We need a self-driving battery robot that checks runway concrete at night. The airport survey contractors we build for get the runway for a few hours, so one pass has to bring back both surface pictures and a ground-radar record. Figure on 20 a year. It should work a full 8-hour shift at an average draw of 1,200 W from 48 V, do at least 18 km/h, and climb 8 % service ramps. On the runway it must stop within 10 m from full speed, even if its computer hangs. At the end of a lane it has to line up for the next one without a wide turn.

The radar should cover at least 1.1 m per pass, with channels no more than 200 mm apart and antennas within 50 mm of the pavement. Inset lights stand 12 mm proud, and if the radar catches on something it mustn't wreck the machine. Leave 10 kg for heavier radar electronics. The line camera is chosen: 70 x 92 mm base, 110 tall, 1.1 kg, four M4 on 50 x 76. It looks straight down from at least 1.2 m, with nothing of ours in view. Its line laser is 40 mm square, wastes 22 W and must stay under 50 °C. Two survey satellite antennas with 5/8-11 threads go at least 600 mm apart under open sky.

It travels in a closed trailer, so keep it within 2.9 m long, 1.8 m wide, 1.8 m high and 500 kg. Expect rain and air up to 40 °C. Crews must be able to change a flat on the apron without resetting the drive. Our own shop cuts, bends, welds and machines, and we have suppliers for castings, forgings, mouldings, extrusions, printing, gears, rubber, springs, circuit boards and coatings.

**Design reasoning**

## What a night on the runway asks for

- **Energy:** 1,200 W × 8 h = 9.6 kWh, or 200 Ah at 48 V. That pack weighs 90 kg and sets the layout.
- **Ramp:** at 450 kg, an 8 % slope takes 353 N and rolling (2 % assumed) 88 N, so 441 N.
- **Wheel load:** 450 kg / 4 gives 1.1 kN.
- **Radar:** antennas under 50 mm but the belly above 12 mm leaves a narrow band, whatever the body does.

## Changing lanes, and where the radar rides

| Choice | Option | Result |
|---|---|---|
| Turning | Skid steering | With axles 900 apart and track 550, turning on the spot needs 1,440 N of thrust a wheel; at 0.8 friction a tyre grips 880 N, so it would turn only with its wheels spinning |
| | Front steering | Only S-bends, with a 1.62 m radar swinging behind |
| | **Four steered, driven wheels** | Moves sideways and turns on the spot |
| Radar | Fixed to the body | The springs move 40 mm in all; the radar has 23 mm |
| | Between the axles | 570 mm between tyres cannot hold a 400 mm battery bay and a 372 mm radar |
| | **Behind, on its own wheels** | Its height follows the pavement |
| Camera | On the hood | The nose fills its view |
| | **Leaning boom** | Lens at 1,384 mm, its axis 234 mm ahead of the nose |

The battery hangs low between the axles, with the electronics on a tray above the deck.

## A wheel that steers 90° each way

The steering axis passes through the tyre's middle. Even if all friction acted at the tread's edge, turning a standing wheel takes 1,100 N × 0.8 × 0.0625 m = 55 N m, and about 70 at a rear wheel with the radar raised. The 400 W servo gives 1.27 N m × 120 × 0.85 = 130 N m through a 30:1 gearbox and a 20:80 gear pair.

At the peak of 260 N m the teeth carry 260 / 0.08 / cos 20° = 3.46 kN. A bearing in the steering base supports the pinion, so the gearbox shaft does not overhang.

A sliding tyre puts 880 N × 0.467 m = 411 N m on the crossed roller ring. With side force and wheel load on its 124 mm race, that is 880 + 2 × 411 / 0.124 + 0.44 × 1,100 = 8.0 kN, against 50.9 kN static.

Below the crown, two fork legs carry four 16 mm rods, which slide in sleeves in the crown. Two springs give 36 N/mm a wheel, with 18 mm of bump and 22 mm of droop.

## Fitting the drive beside the tyre

The geared motor with its brake is 244 mm long, and the legs leave 208 mm between them. On the axle outside the leg it would reach 374 mm from the steering axis, while the battery bay starts 250 mm away. So the motor lies across the module above the axle and drives down by an 8 mm toothed belt, 22 to 28 teeth. It rides with the axle, so springing never changes belt tension.

- **Torque:** 3.8 N m × 8.9 × 0.92 = 31 N m a wheel, or 750 N from four, against 441 N.
- **Speed:** 3,000 / 8.9 = 337 rpm, which is 21 km/h.
- **Belt:** 90 N m at peak / 35.7 mm = 2.5 kN. An outboard bearing at the motor pulley and a steady at the motor's tail take most of this off the gearbox's shaft and keep it from bending the drive plate.
- **Brakes:** 5 N m × 8.9 / 0.165 m × 4 = 1,080 N, or 2.4 m/s².

The axle is in two halves. The inner half unscrews and draws out with its bearing; the wheel then slides 39 mm inward and rolls out, while belt and motor stay set.

## Keeping the radar 23 mm off the concrete

Four omni wheels carry the housing, so it can slide sideways. Its belly clears an inset light by 11 mm, with the antennas at 42 mm; a belly at 15 mm would leave only 3 mm, which a hollow can use up. Eight channel pairs, 180 mm apart, span 1.26 m. Headed rods float in two posts, 34 mm each way at survey height.

The posts climb 150 mm on profile rails. Their Tr10x2 screws have a lead angle of 4°, against a friction angle of about 6° for greased bronze on steel, so they hold at rest without power; if shaking makes them creep, the motors need brakes. Radar, reserve and posts weigh under 500 N; the lift is rated at 1,200 N. After the float is taken up, the radar's wheels rise 96 mm. At the foot of an 8 % ramp the overhang dips 0.08 × 888 = 71 mm.

If the radar snags, a nylon screw shears and the post's foot slides out at about 510 N. Over 296 mm that puts 151 N m on the post: 2.8 kN on the lower of two carriages 60 mm apart, each rated 6.37 kN.

## Materials and processes at 20 robots a year

| Pieces | Material | Process | What it asks of the shape |
|---|---|---|---|
| Deck, walls, tail, battery bay | S235, 3 and 5 mm | Laser, bend, weld | Straight bends |
| Rails, cross tubes | S235 tube 40 × 40 × 3 | Saw, drill | Square or single-slope ends |
| Lift cross member | S355 | Laser, saw, mill, weld | Shims absorb weld error |
| Hood, lids, nose, fairings, radar shells | ABS, 3 mm | Vacuum forming | Draft from 3°, rounded edges, glued ribs |
| Steering base, crown, fork legs | 6061-T6 | Laser or mill, then bore | Related seats in shared set-ups |
| Drive plates, inner arms | 6061-T6, 8 mm | Laser, mill, ream, tap | Flat pieces; a recess in the drive plates |
| Steering gear, axles, sleeves | 42CrMo4 | Turn, mill; hob the gear | Cut from quenched and tempered bar |
| Pinion | 16MnCr5 | Hob, case-harden, grind | Ground bore and journal |
| Belt cases, odometer covers, head cover | PA12 | Powder printing | 3 mm walls, no tool |
| Boom | 6061-T6 | Saw, laser, weld | Mitred square tubes |

Injection moulds or castings would not pay back at these numbers. Motors, bearings, dampers, tyres, rims, belts, battery, computers, sensors and safety relays are bought.

## Power, stopping and cables

The brakes are released by power. Their relay drops on a stop button, an obstacle, a driver fault, or 0.1 s after the computer's pulses end. A lidar and five obstacle radars watch all round.

One 16 mm cable serves each wheel through the steering hub's 36 mm bore. It stands in a free 0.9 m arch, so full steering twists it 100° a metre and no slip ring is needed. The lift motors' leads hang in loops that give the lift its travel.

## Building and opening it

1. Weld and coat the frame.
2. Build steering heads and wheel carriers on the bench, join them, and bolt each module under the deck with six M10.
3. Fit the tray and harness, slide in the battery through a side door, then fit covers and boom.
4. Shim the cross member, hang the posts, test the radar open, close it and couple it.

The middle hood is the last cover on. Taking it off opens most of the tray and gives reach to all four steering drives, which stand just beyond its edges.

## Check against the brief

| Target | Verdict |
|---|---|
| 8 h at 1,200 W, 48 V | **Missed** once the pack has aged: it gives 9.6 kWh only at nominal capacity, with no reserve; to be tested |
| 18 km/h | Met: 21 |
| 8 % ramp | Met: 750 N against 441; radar wheels clear by 25 mm before the springs squat, which with 500 N behind the axle takes about as much; if they touch, they roll and float up |
| Stop in 10 m | About 7.7 m on the level with 0.1 s delay; relay and brakes also take time to act, for which 10 m leaves 0.4 s; to be tested. Downhill at 8 % it would be about 11 m, so on ramps the computer keeps to 18 km/h, which stops in about 8.2 m |
| Next lane without a wide turn | Met: with all wheels at 90° it moves straight sideways, radar raised |
| Radar 1.1 m, 200 mm pitch, 50 mm height | Met: 1.26 m, 180 mm, 42 mm |
| 12 mm lights | Met on flat pavement, by 11 mm; a deep hollow can still use that up, so the contractors must be asked how deep theirs are |
| Radar snag | Forward and back the sums hold, but a snag near the ground also tilts the foot in its slide; to be tested. **Missed sideways**, where nothing breaks away |
| 10 kg radar reserve | Met: under 500 N with it, on a lift rated at 1,200 N |
| Camera 1.2 m up, clear view | Met: 1,384 mm, with the nose 15° behind the camera's axis |
| Pictures and radar in one pass | One odometer triggers both; the picture's width has to be worked out from the lens |
| Satellite antennas 600 mm apart, open sky | Spacing met: 700. A thin whip aerial stands 142 mm inboard of each and rises above it, and the boom's head stands 17° above their horizon; reception to be tested, and the whips moved if it suffers |
| 2.9 × 1.8 × 1.8 m | Met: 2.58 × 1.62 × 1.58 |
| 500 kg | 450 estimated, without the larger pack; to be weighed |
| Rain | To be tested; the drive motors stand in spray behind vented covers, so a sealed type must be specified |
| 40 °C air, laser under 50 °C | **Missed:** its case runs about 14 K over the air, so it cuts out near 36 °C, sooner in sun. How warm tub and battery get is still to be calculated |
| Flat changed on the apron | Met, with the corner jacked up until the tyre hangs 70 mm clear, so that it passes under its cable. A rear wheel is first steered sideways, or the radar blocks its way out |

Two more weak spots stay open. Many pieces are located only by their screws; where the holes' play adds up to too much, they need dowels. The antenna boards are held only by the bond to their cavities' edges, and need clips as well. A third is graver: there is no bumper, so only sensors and stop buttons protect people.

## What is to be done next

The model below does not have these changes yet. All four hold up its release.

1. **People:** Replace lidar and obstacle radars by types rated to protect people outdoors. The front field must reach beyond the 7.7 m stop on the level and the 8.2 m stop down a ramp, plus the brakes' delay, or these speeds are lost.
2. **Sideways snag:** Make the posts' feet let go sideways too. The force has to be worked out from what posts and cross member bear that way.
3. **Laser:** Give it outside fins or a fan that keep its case less than 10 K over the air, sun included. Their size has to be worked out, and they load the boom.
4. **Battery:** Fit a larger pack, sized to give 9.6 kWh when aged. Each 10 Ah adds 4.5 kg, and the bay must grow.

design.py (build123d, millimetres) builds the pieces and their assembly, and ends with product, the parts list, where each made piece names the folder of its shop programs. Part 1 of 5:

FILE: design.py
"""Runway pavement inspection robot: four steered and driven wheels, a camera boom and a trailing ground radar."""
import math
from functools import cache

from build123d import *


# ---- Wheel modules. A module's own frame: u toward the nearer end of the robot, v outward, z up.
WHEELBASE, TRACK = 900, 550
STEER_FRONT, STEER_REAR, STEER_RANGE, STEER_STOP = 6, -5, 90, 102
TYRE_R, TYRE_W, BEAD_R, RIM_R, RIM_W, RIM_HUB = 165, 125, 76, 92, 112, (-18, 62)  # 13 x 5.00-6; the hub is offset outward
BUMP, DROOP, BUMP_RING_T = 18, 22, 6
LEG_V, LEG_T, LEG_TOP, LEG_BOSS_R, LEG_BOLT_R = 117, 26, 300, 44, 35
LEG_FACE = LEG_V + LEG_T / 2
GUIDE_U, GUIDE_D, GUIDE_L, GUIDE_SEAT, GUIDE_SEAT_D = 60, 16, 170, 24, 15
SLEEVE_D, SLEEVE_Z, SLEEVE_SEAT_D = 25, LEG_TOP + BUMP_RING_T + BUMP, 26
SLEEVE_COLLAR, SLEEVE_THREAD, SLEEVE_PITCH, SLEEVE_RELIEF, SLEEVE_NUT = (34, 5), 25, 1.5, (22.8, 3.15), (38, 10.5)  # diameters and lengths
BUSH_D, BUSH_L, BUSH_PITCH, WIPER_D, WIPER_T = 18, 20, 86, 22, 3  # greased behind a wiper (friction 0.05), the guides drag 85 N at rated drive
EYE_Z, EYE_W, LUG_T, SPRING_Z, SPRING_L, SPRING_D, SPRING_WIRE = 313, 16, 10, 332, 80, 48, 5.5
SPRING_COILS, SPRING_FREE = 6.75, 103  # 18 N/mm: a wheel's pair carries 830 N, and 650 N more at the bump stop
CROWN_Z, CROWN_T = 420, 20
RING_Z, RING_T, RING_D, RING_BORE, RING_IN_R, RING_OUT_R = 456, 22, 165, 80, 48.5, 74  # crossed roller ring 80 x 165 x 22
BASE_Z, BASE_T, HUB_BORE, HUB_SPIGOT = 475, 20, 36, 50
MODULE, GEAR_TEETH, PINION_TEETH, BACKLASH = 2, 80, 20, 0.12
GEAR_Z, GEAR_T, GEAR_BOLT_R, DOG_R, PINION_T, PINION_HUB = 502, 16, 32, 70, 18, 12
PINION_U = -MODULE * (GEAR_TEETH + PINION_TEETH) / 2
PINION_BEARING = (25, 47, 12)  # 6005 under the pinion: it takes 2200 of the teeth's 3460 N at peak (it bears 6500), so the gearbox's shaft does not overhang
PINION_SEAT, PINION_RELIEF = PINION_BEARING[1] - 0.025, 41  # P7, for a seat in aluminium
BRIDGE_H, BRIDGE_T, BRIDGE_EDGE, SWITCH_ANGLE, SWITCH_GAP = 42, 10, -48, 147, 1
STOP_PIN_D, STOP_PIN_L, STOP_PIN_R = 12, 40, 60
BASE_BOLTS = [(u, s * v) for u, v in ((80, 80), (-65, 85), (-148, 82)) for s in (1, -1)]
BRIDGE_BOLTS, BRIDGE_DOWELS = [[(u, s * 42) for u in us for s in (1, -1)] for us in ((-135, -111), (-123,))]
BELT_PITCH, BELT_TEETH, BELT_W, BELT_V, BELT_ANGLE = 8, 95, 20, 154.5, 55
WHEEL_TEETH, MOTOR_TEETH, BELT_CENTRES, PULLEY_END = 28, 22, 279.9, 167
MOTOR_U, MOTOR_UP = BELT_CENTRES * math.cos(math.radians(BELT_ANGLE)), BELT_CENTRES * math.sin(math.radians(BELT_ANGLE))
GEARBOX_D, PILOT_D, PILOT_H, MOTOR_BOLT_R, BELT_TAKE_UP = 80, 60, 3, 35, 3
PULLEY_BEARING, PULLEY_BEARING_V = (40, 52, 7), PULLEY_END + 0.5  # 61808, outboard of the motor pulley
JACK, JACK_L, JACK_H, JACK_AXIS, JACK_S = 15, 46, 20, 13, 227  # the belt's jack; a spanner swings between its nut and the plate
PLATE_T, CASE_R, CASE_DEPTH, CASE_WALL = 8, 46, 40, 3
CASE_SCREWS = [(70, 0), (215, 0), (100, -56), (180, -56), (252, -46)]  # along and across the belt
CASE_BULGE, CASE_RECESS = [(66, -60), (222, -58)], (114, 166, -68)
DRIVE_FRAME, TAIL_D, STEADY_T, STEADY_SCREWS = 80, 74, 30, [(-37, 37), (-37, -37), (-4, -46)]  # the motor's tail and its steady
BOX_U0, BOX_U1, BOX_LOW, BOX_TOP, BOX_END, BOX_DROP = 104, 218, 170, 288, -162, 95  # motor box; heights over the axle. Neighbours pass 7 apart when both toe in
ODO_R, ODO_DEPTH, ODO_BOLT_R = 62, 26, 54
ODO_LEAD, ODO_DRAIN = 10, 9  # the lead's distance from the cover's rim; the drains' angle to each side of its lowest boss
BEARING_FLOAT = 0.8  # between the inner wheel bearing and the odometer cover's spigot; plate, print and bearing scatter by 0.6 at worst

# ---- Frame and body
DECK_Z, DECK_T, SHEET, BEND_R = 495, 5, 3, 4
TUB_Y, FRONT_X, TAIL_X, TAIL_SLOPE, TAIL_TOP = 400, -700, 794, 30, 735
CREASE_Z, BELT_LINE, SIDE_Y = 590, 735, 440
TUBE, RAIL_Y, CROSS_X = 40, 80, 180
BAY_X, BAY_Z, DOOR_T, DOOR_TOP = 200, 165, 2, 582
DOOR_GAP, DOOR_SEAL, BAY_ROOF_FALL = 3, (8, 4.5), 5  # the door's sponge is squeezed by a third
NOSE_X, HOOD_Y, HOOD_DRAFT, HOOD_SEAM, HOOD_END, ROOF_Z = -590, 430, 4, 285, 682, 942
LID_SLOPE, SKIN_T, SEAM_GAP = 16, 3, 3
SPONGE_W, SPONGE_T, SPONGE_SQUEEZE = 25, 10, 2.6  # sealing strip under the lids' edges
COAMING_W, COAMING_H, BROW_SQUEEZE, BROW_INSET, BROW_SIDE_INSET = 10, 10, 3.6, 5, 12  # the brow seal's seat; at the sides it lies further in, on the nose's flat top
GUTTER_X, GUTTER_DEPTH, GUTTER_WALL = (-18, 20), 8, 2  # from a seam toward the middle hood
RIB_T, RIB_H, RIB_Z, HOOD_RIB_X, LID_RIB_X = 6, 36, 790, (-230, 0, 230), 320
HOOD_SCREW_X, HOOD_SCREW_Z = (-550, -340, -240, 240, 340, 520), 757
FAIRING_POSTS, FAIRING_Z, FAIRING_END = (-500, -150, 200, 520), 660, 590
SPIGOT_D, SPIGOT_L, FAIRING_SLIP = 11, SHEET + 0.2, 3  # the second post locates a fairing; the others slide 2.1 in 40 K
PANEL_W, PANEL_DROP = 330, 60
WINDOW_Y, WINDOW_Z, WINDOW_W, WINDOW_H, WINDOW_SCREWS, WINDOW_OPENING = 300, 662, 168, 118, 102, (136, 80)
SENSOR, SIDE_SENSOR_X, TAIL_SENSOR_Y = (40, 64, 14), 60, 46  # radar sensors look through the nose, the fairings and the tail windows
MAST_X, MAST_Y, MAST_D, MAST_TOP, MAST_BOLT_R, WHIP_Y = 740, 350, 26, 1010, 36, 208
STOP_X, STOP_Z, BEACON_X, AERIAL_X, LIDAR_X = 170, 840, -450, -365, -845
TUBE_TOP, RIVET_HOLE, RIVET_HEAD, CLINCH_HOLE = DECK_Z + DECK_T + TUBE, 7, 0.6, 6.4  # rivet nuts and clinch nuts M5
TRAY_Z, TRAY_T = TUBE_TOP + RIVET_HEAD, 6

# ---- Boom and camera head
HEIGHT, BOOM_LEAN, BOOM_SPLAY, BOOM_FOOT_X, BOOM_FOOT_T = 1580, 25, 6, -678, 10
STAY, STAY_X, STAY_Y, STRUT, STRUT_X, STRUT_Y = 30, -955, 62, 35, -988, 56  # tube sizes and the middles of their upper ends
HEAD_Z, HEAD_X0, HEAD_X1, HEAD_W, HEAD_T, CAP_T, BACK_X, BACK_T = 1386, -1238, -976, 170, 8, 20, -990, 12
HEAD_SCREW_Z, CAMERA_X, VENT_Z, VENT_D = (1406, 1478, 1550), -1182, 1478, 60
LASER_X, LASER_UP, LASER_W, LASER_PITCH = -1040, 22, 40, 44  # the laser's pivot, its height over the base, its body and screws
LASER_TILT = math.degrees(math.atan((LASER_X - CAMERA_X) / (HEAD_Z + HEAD_T + LASER_UP)))  # its sheet of light meets the camera's axis on the pavement
BOOM_GASKET_T, BOOM_GASKET_FITTED = 1.2, 1
HEAD_SPONGE, HEAD_GAP, PAD_D, CAMERA_PANE, LASER_PANE, PANE_T = 3, 2, 7.5, 64, 42, 2  # the cover's seals, its pads at the screws, and the two windows

# ---- Lift and radar
LIFT, FLOAT_UP, FLOAT_DOWN = 150, 14, 54
SURVEY_LIFT = (FLOAT_DOWN - FLOAT_UP) / 2  # at work the posts stand this high, and the radar floats 34 each way; the brakes' pitch takes 19
HANGER_X, HANGER_Z, YOKE_X, YOKE_T, YOKE_Z, YOKE_H = 706, 400, 770, 15, 479, 132
YOKE_SCREW_Z = (426, 448, 470, 492)
WING_T, WING_H, WING_Y, WING_Z, END_T = 20, 112, 96, 474, 10
RADAR_X, POST_Y, POST, POST_WALL, POST_Z, POST_L, POST_CAP = 998, 318, 50, 3, 199, 375, 8
RAIL_OFF, RAIL_Z, RAIL_L, RAIL_PITCH, RAIL_H = 9, 402, 280, 40, 16  # miniature profile rail 15
CARRIAGE_Z = (WING_Z - 30, WING_Z + 30)  # two to a rail, for 190 N m on a post; its foot breaks away before that
LINK_OFF, NUT_Z, SEAT_Z, SEAT_T, POST_GUIDE_L, ROD_D = -14, 462, 477, 10, 20, 22
ROD_BUSH_D, ROD_BUSH_FLANGE, ROD_LAND, ROD_HEAD, CAP_CATCH = 32, 3, 4, 4, 18
ROD_SIDE_PLAY, FOOT_SLIP = 2.5, 2  # each way: 4 degrees of roll take 1.6 in the left bush, the cross member's welding up to 2 in each foot
RADAR_L, RADAR_W, RADAR_Z, RADAR_SEAM, RADAR_TOP, RADAR_HUMP = 1620, 372, 23, 86, 156, 171
WAIST_Y, WAIST_STEP, WAIST_RAMP = 260, 4, 8  # the lid steps in between the posts
LID_SPACER_D, LID_HOLE = 12, 16  # the lid's ends move 1.8 on the shield in 40 K
FOOT, FOOT_T, FOOT_BOLTS = 84, 9, 62
FOOT_RIB, SHOE_W, SHOE_T, SHOE_PLAY, SHEAR_AT = 23, 44, 4.5, 0.3, (32, 17)  # the foot slides out of its keepers when its nylon screw shears
ARCH_Y, ARCH_GAP, ARCH_T, ARCH_BAR, OMNI_X, OMNI_R = 656, 60, 8, 25, 264, 76
ARCH_BOLTS, HANDLE_PITCH = (180, 30), 120

LEAD_IN, DOWEL_D, DOWEL_L = 0.5, 8, 24
EDGE_BREAK = 0.3  # on cut edges that a hand meets
DRAIN_D = 4
DIAMOND, DIAMOND_D, DIAMOND_NECK = (7, 12), DOWEL_D - 0.01, (6, 1)  # a diamond pin: the diagonals of its flanks, its size over the two lands (g6), its grinding relief
PITCH = {3: 0.5, 4: 0.7, 5: 0.8, 6: 1, 8: 1.25, 10: 1.5, 12: 1.75, 16: 2}
TAP_DRILL = {3: 2.5, 4: 3.3, 5: 4.2, 6: 5, 8: 6.8, 10: 8.5, 12: 10.2, 16: 14}
BOTTOM = (Align.CENTER, Align.CENTER, Align.MIN)
TOP = (Align.CENTER, Align.CENTER, Align.MAX)


def sin(degrees):
    return math.sin(math.radians(degrees))


def cos(degrees):
    return math.cos(math.radians(degrees))


def tan(degrees):
    return math.tan(math.radians(degrees))


def circle_of(radius, count, start=0):
    return [(radius * cos(start + k * 360 / count), radius * sin(start + k * 360 / count)) for k in range(count)]


def corners(x, y):
    return [(a * x / 2, b * y / 2) for a in (1, -1) for b in (1, -1)]


def outline(points, radius=0):
    """A polygon with its corners rounded; a third number gives a corner a radius of its own."""
    with BuildSketch() as sketch:
        turn = sum(a[0] * b[1] - a[1] * b[0] for a, b in zip(points, [*points[1:], points[0]]))
        Polygon(*[p[:2] for p in (points if turn > 0 else points[::-1])], align=None)
        for p in points:
            if r := p[2] if len(p) > 2 else radius:
                fillet(sketch.vertices().sort_by_distance((p[0], p[1], 0))[0], r)
    return sketch.sketch


def both_sides(half):
    """The corners of an outline that is symmetric about its x axis, from those on one side."""
    return [*half, *[(p[0], -p[1], *p[2:]) for p in half[::-1] if p[1]]]


def wrapped(circles):
    """The outline of a string drawn round circles (x, y, radius), which are given anticlockwise."""
    turns = []
    for (x0, y0, r0), (x1, y1, r1) in zip(circles, [*circles[1:], circles[0]]):
        turns.append(math.degrees(math.atan2(y1 - y0, x1 - x0) - math.acos((r0 - r1) / math.hypot(x1 - x0, y1 - y0))))
    rim = lambda c, a: (c[0] + c[2] * cos(a), c[1] + c[2] * sin(a))
    with BuildSketch() as sketch:
        with BuildLine():
            for k, circle in enumerate(circles):
                a, b = turns[k - 1], turns[k]
                ThreePointArc(rim(circle, a), rim(circle, a + (b - a) % 360 / 2), rim(circle, b))
                Line(rim(circle, b), rim(circles[(k + 1) % len(circles)], b))
        make_face()
    return sketch.sketch


def plate(shape, t, holes=()):
    """A flat piece on z = 0 with through holes (diameter, places)."""
    with BuildPart() as part:
        with BuildSketch():
            add(shape)
            for d, places in holes:
                add(discs(d, places), mode=Mode.SUBTRACT)
        extrude(amount=t)
    return part.part


def rectangle(x0, x1, y0, y1, radius=0):
    return outline([(x0, y0), (x1, y0), (x1, y1), (x0, y1)], radius)


def rounded(width, height, radius):
    with BuildSketch() as sketch:
        RectangleRounded(width, height, radius)
    return sketch.sketch


def slot(length, width, angle=0):
    with BuildSketch() as sketch:
        SlotOverall(length, width, rotation=angle)
    return sketch.sketch


def disc(radius):
    return discs(2 * radius, [(0, 0)])


def discs(d, places):
    with BuildSketch() as sketch:
        with Locations(*places):
            Circle(d / 2)
    return sketch.sketch


def drilled(d, places, depth):
    """Holes that go down the z axis of each place."""
    return [(p if isinstance(p, Location) else Pos(*p)) * Solid.make_cylinder(d / 2, depth, Plane.XY.offset(-depth)) for p in places]


def tapped(d, places, depth):
    """Blind tapped holes: the thread to depth, the core hole three pitches further."""
    return drilled(d, places, depth) + drilled(TAP_DRILL[d], places, depth + 3 * PITCH[d])


def lead_in(d, places):
    """The chamfer at the mouth of a seat."""
    return [(p if isinstance(p, Location) else Pos(*p)) * Solid.make_cone(d / 2, d / 2 + LEAD_IN, LEAD_IN, Plane.XY.offset(-LEAD_IN)) for p in places]


def from_below(places):
    return [facing((*p, 0), (0, 0, -1)) for p in places]


def facing(point, normal, x=None):
    """A place whose z axis is the normal."""
    return Plane(point, x_dir=x, z_dir=normal).location


def turned(profile):
    """A solid of revolution about z from (diameter, z) corners."""
    with BuildPart() as part:
        revolve(Plane.XZ * outline([(d / 2, *rest) for d, *rest in profile]), Axis.Z)
    return part.part


def faceted(facets, radius, inset=0):
    """A convex body within facets (point, outward normal), each taken on both sides of y = 0, with blended edges."""
    with BuildPart() as body:
        Box(4000, 4000, 4000)
        for (x, y, z), (a, b, c) in facets:
            for side in (1, -1) if b else (1,):
                split(bisect_by=Plane((x, side * y, z), z_dir=(a, side * b, c)).offset(-radius), keep=Keep.BOTTOM)
        offset(amount=radius - inset, kind=Kind.ARC)
    return body.part


def room(x0, x1, y0, y1, z0, z1):
    return Solid.make_box(x1 - x0, y1 - y0, z1 - z0, Plane((x0, y0, z0)))


def bent_section(path, t, radius):
    """The section of a bent sheet: path is one face as a polyline, the metal lies t to its left, radius is inside the bends."""
    ways = [(Vector(b) - Vector(a)).normalized() for a, b in zip(path, path[1:])]
    lefts = [Vector(-w.Y, w.X) for w in ways]
    near, far = [(*path[0], 0)], [(*tuple(Vector(path[0]) + lefts[0] * t)[:2], 0)]
    for p, a, b, m, n in zip(path[1:], ways, ways[1:], lefts, lefts[1:]):
        left_turn = a.cross(b).Z > 0
        near.append((*p, radius + t * left_turn))
        far.append((*tuple(Vector(p) + (m + n) * (t / (1 + m.dot(n))))[:2], radius + t * (not left_turn)))
    return outline([*near, (*path[-1], 0), (*tuple(Vector(path[-1]) + lefts[-1] * t)[:2], 0), *far[::-1]])


def cut_edges(sheet, t):
    """Both edges of a sheet's outline and openings, without those of its round holes."""
    through = lambda edge: edge.geom_type == GeomType.LINE and abs(edge.length - t) < 0.01
    rims = [face for face in sheet.faces() if sum(map(through, face.edges())) > 1]
    return [edge for face in rims for edge in face.edges() if not through(edge)]


# ==== Formed covers
HOOD_R, NOSE_R, SHOULDER, SHOULDER_AT = 30, 35, 27, (0, 426, 792)
HOOD_FACETS = [
    ((0, 0, 600), (0, 0, -1)), ((900, 0, 0), (1, 0, 0)),
    ((0, HOOD_Y, BELT_LINE), (0, cos(HOOD_DRAFT), sin(HOOD_DRAFT))),  # skirt
    (SHOULDER_AT, (0, cos(SHOULDER), sin(SHOULDER))),
    ((0, 0, ROOF_Z), (0, 0, 1)), ((0, 170, ROOF_Z), (0, sin(10), cos(10))),  # roof and its crown
    ((-HOOD_SEAM, 0, ROOF_Z - 4), (-sin(LID_SLOPE), 0, cos(LID_SLOPE))),  # front slope
    ((-HOOD_SEAM, 190, ROOF_Z - 4), (-0.24, 0.16, 0.96)),
    ((-805, 0, BELT_LINE), (-cos(8), 0, sin(8))), ((-745, 405, BELT_LINE), (-0.8, 0.58, 0.14)),  # brow
    ((HOOD_END, 0, 800), (sin(19), 0, cos(19))),  # rear slope
    ((HOOD_END, 368, BELT_LINE), (0.44, 0.9, 0.07)),
]
NOSE_FACETS = [
    ((0, 0, 400), (0, 0, -1)), ((-450, 0, 0), (1, 0, 0)), ((0, 0, BELT_LINE), (0, 0, 1)),
    ((NOSE_X, SIDE_Y + 2, 640), (sin(8), cos(8), sin(3))),  # flare
    ((-818, 468, 560), (-0.75, 0.66, 0.06)), ((-945, 0, 560), (-cos(3), 0, sin(3))),
    ((-815, 462, 650), (-0.66, 0.58, 0.48)), ((-940, 0, 650), (-cos(25), 0, sin(25))),  # bevel under the belt line
]
LID_PLANE = Plane((-HOOD_SEAM, 0, ROOF_Z - 4), x_dir=(cos(LID_SLOPE), 0, sin(LID_SLOPE)), z_dir=(-sin(LID_SLOPE), 0, cos(LID_SLOPE)))
BOOM_BOLTS, BOOM_SPACER_D = corners(130, 100), 20
PLINTH_X, PLINTH_SCREWS = -420, [(8, -30), (8, 30)]
GROMMET_HOLE = 10  # for the slit grommets on the leads of beacon, aerials and odometers
NOSE_SCREWS = [(x, s * y) for x, y in ((-850, 90), (-838, 230)) for s in (1, -1)]  # ahead of the lid, so the nose comes off alone
LIDAR_SCREWS = [(LIDAR_X, s * 25) for s in (1, -1)]
NOSE_SENSOR_AT, NOSE_LEAD_Y = facing(*NOSE_FACETS[5], (0, 1, 0)), 36  # this sensor sees what lies under the lidar's fan


def on_lid(x):
    """A place on the front lid's slope."""
    return LID_PLANE.location * Pos((x + HOOD_SEAM) / cos(LID_SLOPE), 0, 0)


def on_skirt(x, side):
    return facing((x, side * (HOOD_Y - (HOOD_SCREW_Z - BELT_LINE) * tan(HOOD_DRAFT)), HOOD_SCREW_Z), (0, side * cos(HOOD_DRAFT), sin(HOOD_DRAFT)), (1, 0, 0))


def on_shoulder(x, side):
    return facing((x, side * (SHOULDER_AT[1] - (STOP_Z - SHOULDER_AT[2]) * tan(SHOULDER)), STOP_Z), (0, side * cos(SHOULDER), sin(SHOULDER)), (1, 0, 0))


def on_flare(side):
    """The place of a front marker lamp."""
    (x0, y0, z0), n = NOSE_FACETS[3]
    x, z = -738, 666
    return facing((x, side * (y0 - (n[0] * (x - x0) + n[2] * (z - z0)) / n[1]), z), (n[0], side * n[1], n[2]), (n[1], -side * n[0], 0))


@cache
def hood_form(inset):
    return faceted(HOOD_FACETS, HOOD_R, inset)


def hood_panel(x0, x1):
    with BuildPart() as panel:
        add(hood_form(0) & room(x0, x1, -500, 500, BELT_LINE + 1, 1000))
        add(hood_form(SKIN_T), mode=Mode.SUBTRACT)
        add(drilled(6.5, [on_skirt(x, s) * Pos(0, 0, 1) for x in HOOD_SCREW_X if x0 < x < x1 for s in (1, -1)], 6), mode=Mode.SUBTRACT)
    return panel.part


def make_front_lid():
    foot, plinth = on_lid(BOOM_FOOT_X), on_lid(PLINTH_X)
    with BuildPart() as lid:
        add(hood_panel(-900, -HOOD_SEAM - SEAM_GAP / 2))
        add(drilled(BOOM_SPACER_D + 0.5, [foot * Pos(*p, 1) for p in BOOM_BOLTS], 6), mode=Mode.SUBTRACT)
        add(drilled(20, [foot * Pos(*boom_cable(), 1)], 6), mode=Mode.SUBTRACT)  # cable ways
        add(drilled(GROMMET_HOLE, [on_lid(x) * Pos(0, y, 1) for x, y in [(BEACON_X, 0), *AERIALS]], 6), mode=Mode.SUBTRACT)
        add(drilled(4.5, [plinth * Pos(*p, 1) for p in PLINTH_SCREWS], 6), mode=Mode.SUBTRACT)
    return lid.part


def make_middle_hood():
    with BuildPart() as hood:
        add(hood_panel(SEAM_GAP / 2 - HOOD_SEAM, HOOD_SEAM - SEAM_GAP / 2))
        add(drilled(22.5, [on_shoulder(x, s) * Pos(0, 0, 1) for x in (STOP_X, -STOP_X) for s in (1, -1)], 6), mode=Mode.SUBTRACT)
    return hood.part


def make_rear_lid():
    return hood_panel(HOOD_SEAM + SEAM_GAP / 2, HOOD_END)


def rib(x):
    """A bow, drawn in y and z, that fits under the hood at x with room for its glue."""
    form = Plane.YZ.offset(x).to_local_coords(section(hood_form(SKIN_T + 0.1), Plane.YZ.offset(x)).face())
    with BuildSketch() as shape:
        add(form)
        top = form.bounding_box().max.Y - RIB_H
        add(outline([(s * y, z) for s, way in ((1, 1), (-1, -1)) for y, z in ((386, RIB_Z - 10), (344, top - 38), (170, top))[::way]], 20), mode=Mode.SUBTRACT)
        add(rectangle(-500, 500, 0, RIB_Z), mode=Mode.SUBTRACT)
    return plate(shape.sketch, RIB_T)


def make_hood_rib():
    return rib(0)


def make_front_lid_rib():
    return rib(-LID_RIB_X - RIB_T / 2)


def make_rear_lid_rib():
    return rib(LID_RIB_X + RIB_T / 2)


def across_seam(x, start, end):
    """The limits in x of a band that is measured from the seam at x toward the middle hood."""
    return sorted(x - math.copysign(1, x) * s for s in (start, end))


def make_seam_seal(x):
    """Its flange sticks under the lid, its web is squeezed in the seam and its lip under the middle hood.
    Between web and lip runs a gutter, which passes a notch in the tub's flange and drains outside the wall, onto the fairing."""
    band = lambda inset, start, end, low=BELT_LINE: hood_form(inset) & room(*across_seam(x, start, end), -500, 500, low + 1, 1000)
    (back, lip), web, floor = GUTTER_X, SEAM_GAP / 2 + 0.6, SKIN_T + GUTTER_DEPTH
    with BuildPart() as seal:
        add(band(SKIN_T, back, 0, FLANGE_TOP))
        add(hood_form(SKIN_T + GUTTER_WALL), mode=Mode.SUBTRACT)
        add([band(0.5, -web, web), band(floor, 0, lip), band(SKIN_T - 0.8, lip - GUTTER_WALL, lip)])
        add(hood_form(floor + GUTTER_WALL), mode=Mode.SUBTRACT)
    return seal.part


BROW_SEAL_Z = BELT_LINE + COAMING_H - BROW_SQUEEZE
BROW_LEDGE_Z = BROW_SEAL_Z + SPONGE_T


def brow_plan(inset, at_sides=BROW_SIDE_INSET):
    """The front lid's outline at the top of its ledge, set in."""
    rise = BROW_LEDGE_Z + RIB_T - BELT_LINE
    ((front, _, _), ahead), ((x0, y0, _), corner) = HOOD_FACETS[8:10]
    x, y = front + (inset + rise * ahead[2]) / -ahead[0], HOOD_Y - inset - at_sides - rise * tan(HOOD_DRAFT)
    reach = -inset - rise * corner[2]
    half = [(NOSE_X, y), (x0 + (reach - corner[1] * (y - y0)) / corner[0], y, HOOD_R), (x, y0 + (reach - corner[0] * (x - x0)) / corner[1], HOOD_R)]
    return outline(both_sides(half))


def make_nose_coaming():
    """Glued on the nose: an upstand that keeps standing water from the tub, and the seat of the brow seal."""
    start = BROW_INSET + (SPONGE_W - COAMING_W) / 2
    return plate(brow_plan(start) - brow_plan(start + COAMING_W), COAMING_H)


def make_brow_ledge():
    """Glued in the front lid; it backs the brow seal over its whole width."""
    return plate(brow_plan(SKIN_T + 0.2, 0) - brow_plan(BROW_INSET + SPONGE_W), RIB_T)


def make_brow_seal():
    """Sticks under the ledge and is squeezed by a third on the coaming. Its ends turn down onto the nose's shoulders."""
    inside, outside = [brow_plan(inset, at_sides).bounding_box().max.Y for inset, at_sides in ((BROW_INSET + (SPONGE_W - COAMING_W) / 2, BROW_SIDE_INSET), (SKIN_T + 0.2, 0))]
    with BuildPart() as seal:
        add([room(NOSE_X - SPONGE_T, NOSE_X, *sorted((s * inside, s * outside)), BELT_LINE - 15, BROW_LEDGE_Z) for s in (1, -1)])
        add(nose_form(1), mode=Mode.SUBTRACT)
        extrude(Plane.XY.offset(BROW_SEAL_Z) * (brow_plan(BROW_INSET) - brow_plan(BROW_INSET + SPONGE_W)), SPONGE_T)
    return seal.part


def tail_seal_back():
    """The x and z of the faces that the tail seal sticks on."""
    return LIP_X - SHEET + SPONGE_SQUEEZE - SPONGE_T, TAIL_TOP - SPONGE_SQUEEZE + SPONGE_T


def make_tail_rib():
    """Glued in the rear lid; it backs the tail seal against the tail's lip."""
    x, z = tail_seal_back()
    form = Plane.YZ.offset(x).to_local_coords(section(hood_form(SKIN_T + 0.1), Plane.YZ.offset(x)).face())
    with BuildSketch() as shape:
        add(form)
        add([rectangle(-500, 500, 0, z), rectangle(20 - LIP_Y, LIP_Y - 20, 0, LIP_TOP - SPONGE_W, 20)], mode=Mode.SUBTRACT)
    return plate(shape.sketch, RIB_T)


def make_corner_ledge():
    """Glued in a corner of the rear lid; it backs the tail seal over the tub's edge."""
    x, z = tail_seal_back()
    top = Plane.XY.offset(z + RIB_T)
    outer, inner = [top.to_local_coords(section(hood_form(inset), top).face()) for inset in (SKIN_T + 0.1, SKIN_T + SPONGE_W)]
    with BuildSketch() as shape:
        add(outer)
        add(inner, mode=Mode.SUBTRACT)
        add(rectangle(FLANGE_X[1] + 1, x - RIB_T, 0, 500), mode=Mode.INTERSECT)
    return plate(shape.sketch, RIB_T)


def make_tail_seal():
    """Sticks under the rear lid's corner ledges and behind its tail rib, and is squeezed by a quarter on the tub's edge and the tail's lip."""
    low, back = TAIL_TOP - SPONGE_SQUEEZE, LIP_X - SHEET + SPONGE_SQUEEZE
    with BuildPart() as seal:
        add([room(FLANGE_X[1] + 1, back, -500, 500, low, low + SPONGE_T), room(back - SPONGE_T, back, -500, 500, low, 900)])
        add(hood_form(SKIN_T), mode=Mode.INTERSECT)
        add(hood_form(SKIN_T + SPONGE_W), mode=Mode.SUBTRACT)
    return seal.part


def nose_form(inset):
    return faceted(NOSE_FACETS, NOSE_R, inset)


def make_nose():
    with BuildPart() as nose:
        add(nose_form(0) & room(-1000, NOSE_X, -500, 500, DECK_Z + 5, 800))
        add(nose_form(SKIN_T), mode=Mode.SUBTRACT)
        add(drilled(5.5, [(*p, BELT_LINE + 1) for p in NOSE_SCREWS + LIDAR_SCREWS], 6), mode=Mode.SUBTRACT)
        add(drilled(12.5, [(LIDAR_X, 0, BELT_LINE + 1), *[on_flare(s) * Pos(0, 0, 1) for s in (1, -1)]], 6), mode=Mode.SUBTRACT)
    return nose.part


FAIRING_D, FAIRING_H, FAIRING_TAPER, MARKER_X = SIDE_Y - TUB_Y, 136, 9, 640
FAIRING_FACETS = [  # the fairing lies on z = 0, the tub's side
    ((0, 0, -60), (0, 0, -1)), ((0, 0, FAIRING_D), (0, 0, 1)), ((0, FAIRING_H / 2, 0), (0, cos(3), sin(3))),
    ((NOSE_X + 2, 0, 0), (-cos(3), 0, sin(3))), ((TAIL_X, 0, 0), (cos(3), 0, sin(3))),
    ((FAIRING_END, 0, FAIRING_D), (sin(FAIRING_TAPER), 0, cos(FAIRING_TAPER))),
]
MARKER_AT = facing((MARKER_X, 0, FAIRING_D - (MARKER_X - FAIRING_END) * tan(FAIRING_TAPER)), FAIRING_FACETS[-1][1], (cos(FAIRING_TAPER), 0, -sin(FAIRING_TAPER)))


def fairing_form(inset):
    return faceted(FAIRING_FACETS, 7, inset)


def make_fairing():
    with BuildPart() as fairing:
        add(fairing_form(0) & room(-900, 900, -100, 100, 0.5, 100))
        add(fairing_form(SKIN_T), mode=Mode.SUBTRACT)
        add(drilled(12.5, [MARKER_AT * Pos(0, 0, 1)], 6), mode=Mode.SUBTRACT)
    return fairing.part


# The radar's shells are built about its middle, at their heights over the ground.
LID_W, LID_L, RADAR_CORNER, BEVEL, BEVEL_Z, SOCKET_Z = RADAR_W - 32, RADAR_L - 32, 46, 48, 116, 136
SOCKET_AT = facing((3 - LID_W / 2 + (SOCKET_Z - BEVEL_Z) * tan(BEVEL), 0, SOCKET_Z), (-cos(BEVEL), 0, sin(BEVEL)), (0, 1, 0)) * Pos(0, 0, -WAIST_STEP)
SERVICE_Y, SERVICE_Z, LID_DRAFT, RIM_SCREW_INSET = 546, 101, 5, 4
SERVICE_AT = facing((LID_W / 2 - (SERVICE_Z - RADAR_SEAM) * tan(LID_DRAFT), SERVICE_Y, SERVICE_Z), (cos(LID_DRAFT), 0, sin(LID_DRAFT)), (0, 1, 0))
RADAR_VENT_AT = Rot(0, 0, 180) * SERVICE_AT  # in the front wall, outboard of the tyres' spray
RIM_SCREWS = [(s * (RADAR_W / 2 - RIM_SCREW_INSET), y) for s in (1, -1) for y in range(-600, 601, 240)] + [(0, s * (RADAR_L / 2 - RIM_SCREW_INSET)) for s in (1, -1)]
FOOT_HOLES = [(x, s * POST_Y + y) for x, y in corners(FOOT_BOLTS, FOOT_BOLTS) for s in (1, -1)]
ARCH_HOLES = [(x, s * ARCH_Y + y) for x, y in corners(*ARCH_BOLTS) for s in (1, -1)]


def radar_walls(width, length, z, draft):
    corner = (width / 2 - RADAR_CORNER, length / 2, z)
    return [f for s in (1, -1) for f in (((s * width / 2, 0, z), (s * cos(draft), 0, sin(draft))), ((s * corner[0], *corner[1:]), (s * cos(draft), cos(draft), 2 ** 0.5 * sin(draft))))] + [((0, length / 2, z), (0, cos(draft), sin(draft)))]


def radar_rim():
    x, y, c = RADAR_W / 2, RADAR_L / 2, RADAR_CORNER + 8
    return outline(both_sides([(x, y - c), (x - c, y), (c - x, y), (-x, y - c)]), 25)


def radar_lid_form(inset):
    walls = [((0, 0, 28), (0, 0, -1)), *radar_walls(LID_W, LID_L, RADAR_SEAM, LID_DRAFT), ((0, LID_L / 2 - 8, 128), (0, cos(40), sin(40)))]
    walls += [((s * (LID_W / 2 - 3), 0, BEVEL_Z), (s * cos(BEVEL), 0, sin(BEVEL))) for s in (1, -1)]
    hump = [((0, 0, RADAR_HUMP), (0, 0, 1)), ((0, POST_Y + 55, RADAR_HUMP), (0, sin(8), cos(8)))]
    full, waist = [faceted([*walls, *hump], 10, inset + step) for step in (0, WAIST_STEP)]
    outer = WAIST_Y + inset * tan(math.degrees(math.atan(WAIST_STEP / WAIST_RAMP)) / 2)
    inner = outer - WAIST_RAMP
    with BuildPart() as form:
        add(faceted([*walls, ((0, 0, RADAR_TOP), (0, 0, 1))], 10, inset))
        add(full & room(-300, 300, -560, 560, 138, 200))
        add(room(-300, 300, -outer, outer, 0, 200), mode=Mode.SUBTRACT)
        add(waist & room(-300, 300, -inner, inner, 0, 200))
        for s in (1, -1):
            loft([section(shape, Plane.XZ.offset(s * y), mode=Mode.PRIVATE).face() for shape, y in ((waist, inner), (full, outer))], ruled=True)
    return form.part


def make_radar_lid():
    with BuildPart() as lid:
        add(radar_lid_form(0) & room(-300, 300, -900, 900, RADAR_SEAM, 200))
        extrude(Plane.XY.offset(RADAR_SEAM) * radar_rim(), SKIN_T)
        add(radar_lid_form(SKIN_T), mode=Mode.SUBTRACT)
        add(drilled(LID_HOLE, [(*p, RADAR_HUMP + 1) for p in FOOT_HOLES + ARCH_HOLES], 25), mode=Mode.SUBTRACT)
        add(drilled(20.5, [SOCKET_AT * Pos(0, 0, 1)], 6), mode=Mode.SUBTRACT)  # for the lead's socket
        add(drilled(12.5, [place * Pos(0, 0, 1) for place in (SERVICE_AT, RADAR_VENT_AT)], 6) + drilled(3.4, [(*p, RADAR_SEAM + SKIN_T) for p in RIM_SCREWS], SKIN_T), mode=Mode.SUBTRACT)
    return lid.part


def radar_tray_form(inset):
    return faceted([((0, 0, 148), (0, 0, 1)), ((0, 0, RADAR_Z), (0, 0, -1)), *radar_walls(RADAR_W - 14, RADAR_L - 14, RADAR_SEAM, -9)], 12, inset)


def make_radar_tray():
    with BuildPart() as tray:
        add(radar_tray_form(0) & room(-300, 300, -900, 900, 0, RADAR_SEAM))
        extrude(Plane.XY.offset(RADAR_SEAM) * radar_rim(), -SKIN_T)
        add([radar_tray_form(SKIN_T), *drilled(3.4, [(*p, RADAR_SEAM) for p in RIM_SCREWS], SKIN_T)], mode=Mode.SUBTRACT)
    return tray.part


# ==== Welded frame. Its large pieces are built where they stand.
INSIDE_Y, DECK_TOP, DECK_END = TUB_Y - SHEET, DECK_Z + DECK_T, 620
FLANGE_X, FLANGE_TOP, LIP_TOP, LIP_Y, LIP_X = (NOSE_X + 1, 540), 775, 795, 360, HOOD_END - 4
FAN_X, FAN_HOLES, VENT_X, FILTER_HOLES, FILTER_FLANGE = (-310, -410), 82.5, (440, 540), corners(72, 104), 4
TRAY_SCREWS = [*corners(2 * CROSS_X, 460), (585, RAIL_Y), (585, -RAIL_Y)]
BAY_END, DOORWAY_X, DOORWAY_TOP, PULL_Z, PULL_PITCH = SIDE_Y - DOOR_T - DOOR_GAP, 172, 556, 520, 64
DOOR_SCREWS = [(0, 572), *[(s * (BAY_X - 13), z) for s in (1, -1) for z in (200, 386, 572)]]
BAY_ROOF_AT = Pos(0, TUB_Y, CREASE_Z - SHEET) * Rot(-BAY_ROOF_FALL, 0, 0)
BATTERY, BATTERY_FEET, BATTERY_PLUG, LEAD_HOLE = (330, 760, 290), corners(260, 640), (404, 230), (0, 320)  # the plug's y and top; the leads' way through the tray
RUNNER_T, RUNNER_LIP, RUNNER_SCREWS = 6, 16, corners(346, 120)
GLAND_X, GLAND_Y = 728, (-54, -18, 18, 54)
PEDESTAL_T, PEDESTAL_L = 8, 170
PANEL_L = (PANEL_DROP - SHEET) * 2 ** 0.5
PANEL_AT = facing((TAIL_X - (PANEL_DROP + SHEET) / 2, 0, TAIL_TOP - (PANEL_DROP + SHEET) / 2), (1, 0, 1), (0, 1, 0))
BUTTON_Y, DISPLAY_Y, DISPLAY_SCREWS = (-112, -62, -12), 72, (-37, 37)
CHARGER_AT, RELEASE_AT = [facing((FRONT_X, y, 560), (-1, 0, 0), (0, 1, 0)) for y in (200, -200)]  # out of the rain, under the nose
WALL_HOLES = [facing((FRONT_X + SHEET, y, 666), (1, 0, 0)) for y in (-300, -12, 12, 300, NOSE_LEAD_Y)]


def slope_x(z):
    """Where the tail's underside reaches the height z."""
    return TAIL_X - (CREASE_Z - z) / tan(TAIL_SLOPE)


def slope_z(x):
    return CREASE_Z - (TAIL_X - x) * tan(TAIL_SLOPE)


def on_slope(x, y):
    return facing((x, y, slope_z(x)), (sin(TAIL_SLOPE), 0, -cos(TAIL_SLOPE)), (0, 1, 0))


# One face of each bent sheet, as a line through its section
SIDE_PATH = [(TUB_Y, DECK_Z), (TUB_Y, BELT_LINE - SHEET), *[(HOOD_Y - SKIN_T / cos(HOOD_DRAFT) - (z - BELT_LINE) * tan(HOOD_DRAFT), z) for z in (BELT_LINE - SHEET, FLANGE_TOP)]]
FRONT_PATH = [(FRONT_X + SHEET, DECK_Z), (FRONT_X + SHEET, BELT_LINE - SKIN_T), (-875, BELT_LINE - SKIN_T)]
TAIL_PATH = [(590, DECK_Z - SHEET), (slope_x(DECK_Z - SHEET), DECK_Z - SHEET), (TAIL_X, CREASE_Z), (TAIL_X, TAIL_TOP), (LIP_X, TAIL_TOP), (LIP_X, LIP_TOP)]
BAY_PATH = [(0, BAY_Z), (BAY_X, BAY_Z), (BAY_X, CREASE_Z)]
DOOR_PATH = [(SIDE_Y - 24, BAY_Z - 5), (SIDE_Y, BAY_Z - 5), (SIDE_Y, DOOR_TOP)]


def make_deck():
    with BuildSketch() as shape:
        add(rectangle(FRONT_X + SHEET, DECK_END, -INSIDE_Y, INSIDE_Y))
        for end in (1, -1):
            for side in (1, -1):
                with Locations((end * WHEELBASE / 2, side * TRACK / 2)):
                    Circle(90, mode=Mode.SUBTRACT)  # room for the steering gear and its bridge
                    with Locations((-end * 95, 0)):
                        RectangleRounded(110, 116, 8, mode=Mode.SUBTRACT)
                    with Locations(*[(end * u, v) for u, v in BASE_BOLTS]):
                        Circle(5.5, mode=Mode.SUBTRACT)
        with Locations((0, 250), (0, -250)):
            RectangleRounded(280, 230, 20, mode=Mode.SUBTRACT)
        RectangleRounded(280, 90, 20, mode=Mode.SUBTRACT)
        for x in FAN_X + VENT_X:
            with Locations((x, 0)), GridLocations(12, 0, 6, 1):
                SlotOverall(70, 6, rotation=90, mode=Mode.SUBTRACT)  # air in at the fans, out at the rear; a louvred filter covers each group
    fans = [(x + a, b) for x in FAN_X for a, b in corners(FAN_HOLES, FAN_HOLES)]
    return plate(shape.sketch, DECK_T, [(4, fans + [(x + a, b) for x in FAN_X + VENT_X for a, b in FILTER_HOLES])])


def box_tube(size, wall, radius):
    with BuildSketch() as section:
        RectangleRounded(size, size, radius)
        RectangleRounded(size - 2 * wall, size - 2 * wall, radius - wall, mode=Mode.SUBTRACT)
    return section.sketch


RAIL_END = slope_x(DECK_TOP + TUBE / 2 - SHEET / cos(TAIL_SLOPE))


def make_frame_rail():
    with BuildPart() as rail:
        extrude(Plane.YZ.offset(FRONT_X + SHEET) * box_tube(TUBE, SHEET, 5), 1500)
        split(bisect_by=Plane((RAIL_END, 0, 0), z_dir=(sin(TAIL_SLOPE), 0, -cos(TAIL_SLOPE))), keep=Keep.BOTTOM)
        add(drilled(RIVET_HOLE, [(TRAY_SCREWS[-1][0], 0, TUBE / 2)], SHEET), mode=Mode.SUBTRACT)
    return rail.part


CROSS_Y = RAIL_Y + TUBE / 2


def make_cross_tube():
    with BuildPart() as tube:
        extrude(Plane.YZ.offset(CROSS_Y) * box_tube(TUBE, SHEET, 5), INSIDE_Y - CROSS_Y)
        add(drilled(RIVET_HOLE, [(TRAY_SCREWS[0][1], 0, TUBE / 2)], SHEET), mode=Mode.SUBTRACT)
    return tube.part


def make_tub_side_right():
    with BuildPart() as side:
        extrude(Plane.YZ.offset(FRONT_X) * bent_section(SIDE_PATH, SHEET, BEND_R), TAIL_X - FRONT_X, dir=(1, 0, 0))
        add([room(FRONT_X, FLANGE_X[0], 390, 450, 722, 800), room(FLANGE_X[1], TAIL_X, 390, 450, 722, 800)], mode=Mode.SUBTRACT)
        add([room(FRONT_X, FLANGE_X[0] - 4, INSIDE_Y, TUB_Y, 700, BELT_LINE - SKIN_T), room(FLANGE_X[1] + 6, TAIL_X, INSIDE_Y, TUB_Y, 700, TAIL_TOP)])
        split(bisect_by=Plane(on_slope(TAIL_X, 0)), keep=Keep.BOTTOM)
        add([room(*across_seam(x, -SEAM_GAP / 2 - 2, GUTTER_X[1] + 1.5), TUB_Y + 14, 450, 722, 800) for x in (HOOD_SEAM, -HOOD_SEAM)], mode=Mode.SUBTRACT)  # the gutters drain here
        add(drilled(CLINCH_HOLE, [on_skirt(x, 1) for x in HOOD_SCREW_X], 8), mode=Mode.SUBTRACT)
        seat = SPIGOT_D + 0.4
        for x in FAIRING_POSTS:
            shape = disc(seat / 2) if x == FAIRING_POSTS[1] else slot(seat + 2 * FAIRING_SLIP, seat)
            extrude(Plane.XZ.offset(-TUB_Y) * Pos(x, FAIRING_Z) * shape, SHEET, mode=Mode.SUBTRACT)
        add(drilled(14, [facing((x, TUB_Y, FAIRING_Z), (0, 1, 0)) for x in (MARKER_X, SIDE_SENSOR_X)], SHEET), mode=Mode.SUBTRACT)  # cable ways
        chamfer(cut_edges(side, SHEET), EDGE_BREAK)
    return side.part


def make_tub_side_left():
    return mirror(make_tub_side_right(), Plane.XZ)

def make_front_wall():
    with BuildPart() as wall:
        extrude(Plane.XZ * bent_section(FRONT_PATH, SHEET, BEND_R), INSIDE_Y, both=True)
        extrude(Plane.XY.offset(DECK_Z) * outline(both_sides([(-600, INSIDE_Y), (-745, INSIDE_Y), (-875, 220)])), 300, dir=(0, 0, 1), mode=Mode.INTERSECT)
        add(drilled(CLINCH_HOLE, [(*p, BELT_LINE) for p in NOSE_SCREWS], 8) + drilled(32.5, [CHARGER_AT], SHEET) + drilled(22.5, [RELEASE_AT], SHEET), mode=Mode.SUBTRACT)
        add(drilled(5.5, [(*p, BELT_LINE) for p in LIDAR_SCREWS], 8), mode=Mode.SUBTRACT)
        add(drilled(14, [(LIDAR_X, 0, BELT_LINE), *WALL_HOLES], 8), mode=Mode.SUBTRACT)  # cable ways
        chamfer(cut_edges(wall, SHEET), EDGE_BREAK)
    return wall.part


def make_tail():
    with BuildPart() as tail:
        extrude(Plane.XZ * bent_section(TAIL_PATH, SHEET, BEND_R), INSIDE_Y, both=True)
        for s in (1, -1):
            near, far = sorted((s * LIP_Y, s * 420))
            add(room(660, LIP_X + 8, near, far, 720, 800), mode=Mode.SUBTRACT)
            near, far = sorted((s * (LIP_Y + 4), s * INSIDE_Y))
            add(room(LIP_X - 66, LIP_X + 8, near, far, TAIL_TOP - SHEET, TAIL_TOP))  # the ledge runs on under the lid's corner
            extrude(Plane.YZ.offset(660) * outline([(s * (LIP_Y - 22), LIP_TOP), (s * LIP_Y, LIP_TOP), (s * LIP_Y, LIP_TOP - 22)]), 20, dir=(1, 0, 0), mode=Mode.SUBTRACT)
            extrude(Plane.YZ.offset(780) * Pos(s * WINDOW_Y, WINDOW_Z) * rounded(*WINDOW_OPENING, 6), 20, dir=(1, 0, 0), mode=Mode.SUBTRACT)
            add(drilled(4.5, [facing((TAIL_X, s * WINDOW_Y, WINDOW_Z + k * WINDOW_SCREWS / 2), (1, 0, 0)) for k in (1, -1)], SHEET), mode=Mode.SUBTRACT)
            add(drilled(CLINCH_HOLE, [(MAST_X + x, s * MAST_Y + y, TAIL_TOP) for x, y in circle_of(MAST_BOLT_R, 4, 45)], SHEET), mode=Mode.SUBTRACT)
            for d, y in ((14, MAST_Y), (12.5, WHIP_Y)):  # a grommet, and the whip's stud
                add(drilled(d, [(MAST_X, s * y, TAIL_TOP)], SHEET), mode=Mode.SUBTRACT)
        add(room(TAIL_X - PANEL_DROP, 800, -PANEL_W / 2, PANEL_W / 2, TAIL_TOP - PANEL_DROP, 750), mode=Mode.SUBTRACT)
        add(drilled(16.5, [on_slope(GLAND_X, y) for y in GLAND_Y], SHEET), mode=Mode.SUBTRACT)
        chamfer(cut_edges(tail, SHEET), EDGE_BREAK)
    return tail.part


def make_control_panel():
    shape = rectangle(-PANEL_W / 2, PANEL_W / 2, -PANEL_L / 2, PANEL_L / 2) - rectangle(DISPLAY_Y - 31, DISPLAY_Y + 31, -16, 16, 1.5)
    return plate(shape, SHEET, [(22.5, [(y, 0) for y in BUTTON_Y]), (3, [(DISPLAY_Y + y, 0) for y in DISPLAY_SCREWS])])


def make_panel_cheek():
    return plate(outline([(0, 0, BEND_R), (-PANEL_DROP - 8, 0), (0, -PANEL_DROP - 8)]), SHEET)


def make_bay_half():
    """Two of them, butt-welded under the battery, make the bay."""
    with BuildPart() as bay:
        extrude(Plane.XZ * bent_section(BAY_PATH, SHEET, BEND_R), BAY_END, both=True)
        add(room(-300, 300, -TUB_Y, TUB_Y, DECK_Z, 600), mode=Mode.SUBTRACT)
        for turn in (0, 180):
            split(bisect_by=Plane(Rot(0, 0, turn) * BAY_ROOF_AT), keep=Keep.BOTTOM)
        for d, places in ((9, BATTERY_FEET), (5.5, RUNNER_SCREWS)):
            add(drilled(d, [(*p, BAY_Z + SHEET) for p in places], SHEET), mode=Mode.SUBTRACT)
        chamfer(cut_edges(bay, SHEET), EDGE_BREAK)
    return bay.part


RUNNER_X = (115, BATTERY[0] / 2 + 1, 180)
RUNNER_SECTION = [(RUNNER_X[0], 0), (RUNNER_X[2], 0), (RUNNER_X[2], RUNNER_LIP), (RUNNER_X[1], RUNNER_LIP), (RUNNER_X[1], RUNNER_T), (RUNNER_X[0], RUNNER_T)]


def make_battery_runner():
    """The pack slides on two of them with 180 N; their lips and the stop line it up with its screws."""
    with BuildPart() as runner:
        extrude(Plane.XZ * outline(RUNNER_SECTION), BATTERY[1] / 2 + 30, both=True)
        for d, places in ((12, BATTERY_FEET), (5, RUNNER_SCREWS)):
            add(drilled(d, [(*p, RUNNER_LIP) for p in places], RUNNER_LIP), mode=Mode.SUBTRACT)
    return runner.part


BATTERY_STOP = (160, 8, 25)


def make_battery_stop():
    with BuildPart() as stop:
        Box(*BATTERY_STOP, align=BOTTOM)
    return stop.part


def make_bay_roof():
    """Seal-welded to the tub's side, the bay's walls and the door rail. It falls outward and drips off past the door's top edge."""
    with BuildPart() as roof:
        add(plate(rectangle(-BAY_X, BAY_X, 0, SIDE_Y - TUB_Y + 2), SHEET))
        chamfer(cut_edges(roof, SHEET), EDGE_BREAK)
    return roof.part


def make_door_rail():
    """Runs up both sides of the doorway and across under the roof; with the floor's edge it makes the seat of the door's seal."""
    wall, floor, top = BAY_X - SHEET, BAY_Z + SHEET, CREASE_Z - SHEET - (BAY_END - TUB_Y) * tan(BAY_ROOF_FALL)
    half = [(wall, top), (wall, floor + 5), (wall - 5, floor), (DOORWAY_X, floor), (DOORWAY_X, DOORWAY_TOP, 4)]
    return plate(outline(half + [(-p[0], *p[1:]) for p in half[::-1]]), DECK_T, [(5, DOOR_SCREWS)])


def make_door_seal():
    wide, thick = DOOR_SEAL
    low = BAY_Z - 1
    return plate(rectangle(-DOORWAY_X - wide, DOORWAY_X + wide, low, DOORWAY_TOP + wide, 4) - rectangle(-DOORWAY_X, DOORWAY_X, low + wide, DOORWAY_TOP), thick)


def make_door_spacer():
    """Bonded behind the door, so that its screw clamps metal and the seal keeps its squeeze."""
    return plate(disc(6), DOOR_GAP, [(5.5, [(0, 0)])])


def make_door():
    with BuildPart() as door:
        extrude(Plane.YZ * bent_section(DOOR_PATH, DOOR_T, 2), BAY_X, both=True)
        add(drilled(5.5, [facing((x, SIDE_Y, z), (0, 1, 0)) for x, z in DOOR_SCREWS], DOOR_T), mode=Mode.SUBTRACT)
        add(drilled(4.5, [facing((s * PULL_PITCH / 2, SIDE_Y, PULL_Z), (0, 1, 0)) for s in (1, -1)], DOOR_T), mode=Mode.SUBTRACT)
        chamfer(cut_edges(door, DOOR_T), EDGE_BREAK)
    return door.part


HANGER_T = 25


def make_lift_hanger():
    with BuildPart() as hanger:
        Box(TUBE, HANGER_T, 200, align=BOTTOM)
        split(bisect_by=Plane((0, 0, slope_z(HANGER_X) - HANGER_Z), z_dir=(-sin(TAIL_SLOPE), 0, cos(TAIL_SLOPE))), keep=Keep.BOTTOM)
        add(drilled(8, [facing((0, HANGER_T / 2, z - HANGER_Z), (0, 1, 0)) for z in YOKE_SCREW_Z], HANGER_T), mode=Mode.SUBTRACT)
    return hanger.part


def make_tail_gusset():
    """Stands inside the tail over a lift hanger, and leads the radar's weight into the frame rail."""
    inner = lambda z: slope_x(z - SHEET / cos(TAIL_SLOPE))
    wall, knee = TAIL_X - SHEET, CREASE_Z - 6
    return plate(outline([(606, TUBE_TOP), (inner(TUBE_TOP), TUBE_TOP), (inner(knee), knee), (wall, knee + 16), (wall, 630), (760, 630, 20), (606, TUBE_TOP + 16, 5)]), PEDESTAL_T)


def make_pedestal_gusset():
    front, rear = [(on_lid(BOOM_FOOT_X) * Pos(s * (PEDESTAL_L / 2 - 6), 0, -SKIN_T - PEDESTAL_T)).position for s in (-1, 1)]
    shape = outline([(-582, TUBE_TOP), (-440, TUBE_TOP), (-520, 770, 60), (rear.X, rear.Z), (front.X, front.Z), (front.X + 6, front.Z - 22), (-582, 745, 12)])
    return plate(shape, PEDESTAL_T, [(60, [(-525, 610)])])


def make_pedestal_top():
    return plate(rounded(PEDESTAL_L, 190, 8), PEDESTAL_T, [(8, BOOM_BOLTS)])


def make_fairing_post():
    """Its screw draws a washer onto the spigot, which stays free in the tub's side."""
    top = FAIRING_D - SKIN_T
    with BuildPart() as post:
        add(turned([(0, -SPIGOT_L), (SPIGOT_D - 1, -SPIGOT_L), (SPIGOT_D, LEAD_IN - SPIGOT_L), (SPIGOT_D, 0), (20, 0), (20, top), (0, top)]))
        add(drilled(6, [facing((0, 0, -SPIGOT_L), (0, 0, -1))], 12), mode=Mode.SUBTRACT)  # for a heat-set insert
    return post.part


GASKET_T, GASKET_FITTED = 1, 0.85


def make_lamp_gasket():
    return plate(slot(52, 22), GASKET_T, [(12.5, [(0, 0)])])


def make_tail_window():
    return plate(rounded(WINDOW_W, WINDOW_H, 8), 3, [(4.5, [(0, s * WINDOW_SCREWS / 2) for s in (1, -1)])])


def make_window_gasket():
    return plate(rounded(WINDOW_W, WINDOW_H, 8) - rounded(*WINDOW_OPENING, 6), GASKET_T, [(4.5, [(0, s * WINDOW_SCREWS / 2) for s in (1, -1)])])


PLINTH_TOP, PLINTH_T = 926, 4
PLINTH_LEVEL = on_lid(PLINTH_X).inverse() * Pos(0, 0, PLINTH_TOP)  # the plinth's level top, in its own frame
AERIALS = [(AERIAL_X, s * 28) for s in (1, -1)]


def make_beacon_plinth():
    with BuildPart() as plinth:
        extrude(PLINTH_LEVEL * rectangle(BEACON_X - 42, AERIAL_X + 12, -42, 42, 12), -70)
        split(bisect_by=Plane.XY, keep=Keep.TOP)
        hollow = rectangle(BEACON_X - 38, AERIAL_X + 9, -38, 38, 9) - [rectangle(PLINTH_X - 6, PLINTH_X + 18, s * 22, s * 40, 3) for s in (1, -1)]
        extrude(PLINTH_LEVEL * Pos(0, 0, -PLINTH_T) * hollow, -70, mode=Mode.SUBTRACT)
        add(drilled(12.5, [PLINTH_LEVEL * Pos(BEACON_X, 0)], 10), mode=Mode.SUBTRACT)
        add(drilled(6.5, [PLINTH_LEVEL * Pos(*p) for p in AERIALS], 10), mode=Mode.SUBTRACT)
        add(drilled(5, [facing((*p, 0), (0, 0, -1)) for p in PLINTH_SCREWS], 12), mode=Mode.SUBTRACT)  # for heat-set inserts
        extrude(Plane.YZ * disc(DRAIN_D / 2), -100, mode=Mode.SUBTRACT)  # a drain in the low rim
    return plinth.part


MAST_FOOT_T, MAST_FOOT_H, MAST_SOCKET, MAST_WALL, STUD_D = 10, 56, 36, 3, 15.875
MAST_Z, MAST_BORE = TAIL_TOP + MAST_FOOT_H - MAST_SOCKET, MAST_D - 2 * MAST_WALL


def make_mast_foot():
    floor, bore = MAST_FOOT_H - MAST_SOCKET, MAST_D + 0.2
    with BuildPart() as foot:
        add(turned([(MAST_BORE, 0), (94, 0), (94, MAST_FOOT_T - 2), (90, MAST_FOOT_T), (40, MAST_FOOT_T, 2), (40, MAST_FOOT_H - 2), (36, MAST_FOOT_H), (bore, MAST_FOOT_H), (bore, floor), (MAST_BORE, floor)]))
        add(drilled(5.5, [(*p, MAST_FOOT_T) for p in circle_of(MAST_BOLT_R, 4, 45)], MAST_FOOT_T), mode=Mode.SUBTRACT)
    return foot.part


MAST_L, MAST_HOLE = MAST_TOP - 10 - MAST_Z, 50


def make_mast():
    with BuildPart() as mast:
        Cylinder(MAST_D / 2, MAST_L, align=BOTTOM)
        Cylinder(MAST_D / 2 - MAST_WALL, MAST_L, align=BOTTOM, mode=Mode.SUBTRACT)
        add(drilled(8, [facing((-MAST_D / 2, 0, MAST_L - MAST_HOLE), (-1, 0, 0))], 8), mode=Mode.SUBTRACT)  # the antenna's lead goes in here
    return mast.part


def make_mast_stud():
    """Carries the 5/8-11 UNC survey thread."""
    plug = MAST_BORE - 0.3
    return turned([(0, -22), (plug - 2, -22), (plug, -21), (plug, 0), (28, 0), (28, 10), (12.5, 10), (12.5, 14), (STUD_D, 14), (STUD_D, 26.2), (12.3, 28), (0, 28)])


# Units on the tray: name, what is bought, length, width, height, grams, places
UNITS = [
    ("Servo driver", "dual-channel servo driver 48 V, 90 A and 20 A peak, CAN, two-channel safe torque off, encoder output", 150, 100, 46, 900, corners(280, 610)),
    ("Computer", "fanless industrial computer 24 V 90 W", 200, 150, 64, 2600, [(-125, 125), (-125, -125)]),
    ("Radio router", "4G and wifi router with radio stop, 12 V 10 W", 110, 70, 30, 350, [(-150, 0)]),
    ("Safety relay", "configurable two-channel safety relay 24 V, 20 inputs, four safety contacts of 8 A", 124, 44, 70, 220, [(160, 50)]),
    ("Brake relay", "module of two force-guided relays in series, 60 V DC 6 A, 24 V coils", 46, 60, 50, 140, [(32, -125)]),
    ("Watchdog relay", "watchdog relay 24 V, force-guided, drops 100 ms after the last pulse", 46, 44, 50, 110, [(32, -205)]),
    ("Brake chopper", "shunt regulator for a 48 V drive bus, 58 V, with braking resistor for 10 kJ", 130, 76, 50, 900, [(8, 0)]),
    ("Ethernet switch", "8-port gigabit Ethernet switch 12 V 6 W", 110, 70, 30, 380, [(160, -60)]),
    ("Satellite receiver", "two-antenna RTK receiver 12 V 5 W", 120, 80, 36, 450, [(150, -165)]),
    ("Inertial unit", "inertial measurement unit 12 V 1 W", 46, 46, 24, 90, [(32, 125)]),
    ("Contactor", "DC contactor 48 V 250 A with precharge, 24 V coil", 70, 58, 72, 480, [(320, -80)]),
    ("Main fuse", "fuse block 80 V DC: 200 A main fuse, branch fuses 80 A, 20 A and 5 A", 90, 36, 36, 190, [(320, 85)]),
    ("Bus bar", "two-pole covered bus bar 250 A with branch fuses", 130, 60, 40, 420, [(320, 5)]),
    ("Converter 24 V", "isolated DC converter 48 V to 24 V 600 W, remote on input, fused outputs", 150, 96, 40, 1100, [(490, -62)]),
    ("Converter 12 V", "isolated DC converter 48 V to 12 V 100 W, remote on input, fused outputs", 120, 96, 38, 520, [(490, 62)]),
]
UNIT_SIZE = {unit[0]: unit[2:5] for unit in UNITS}
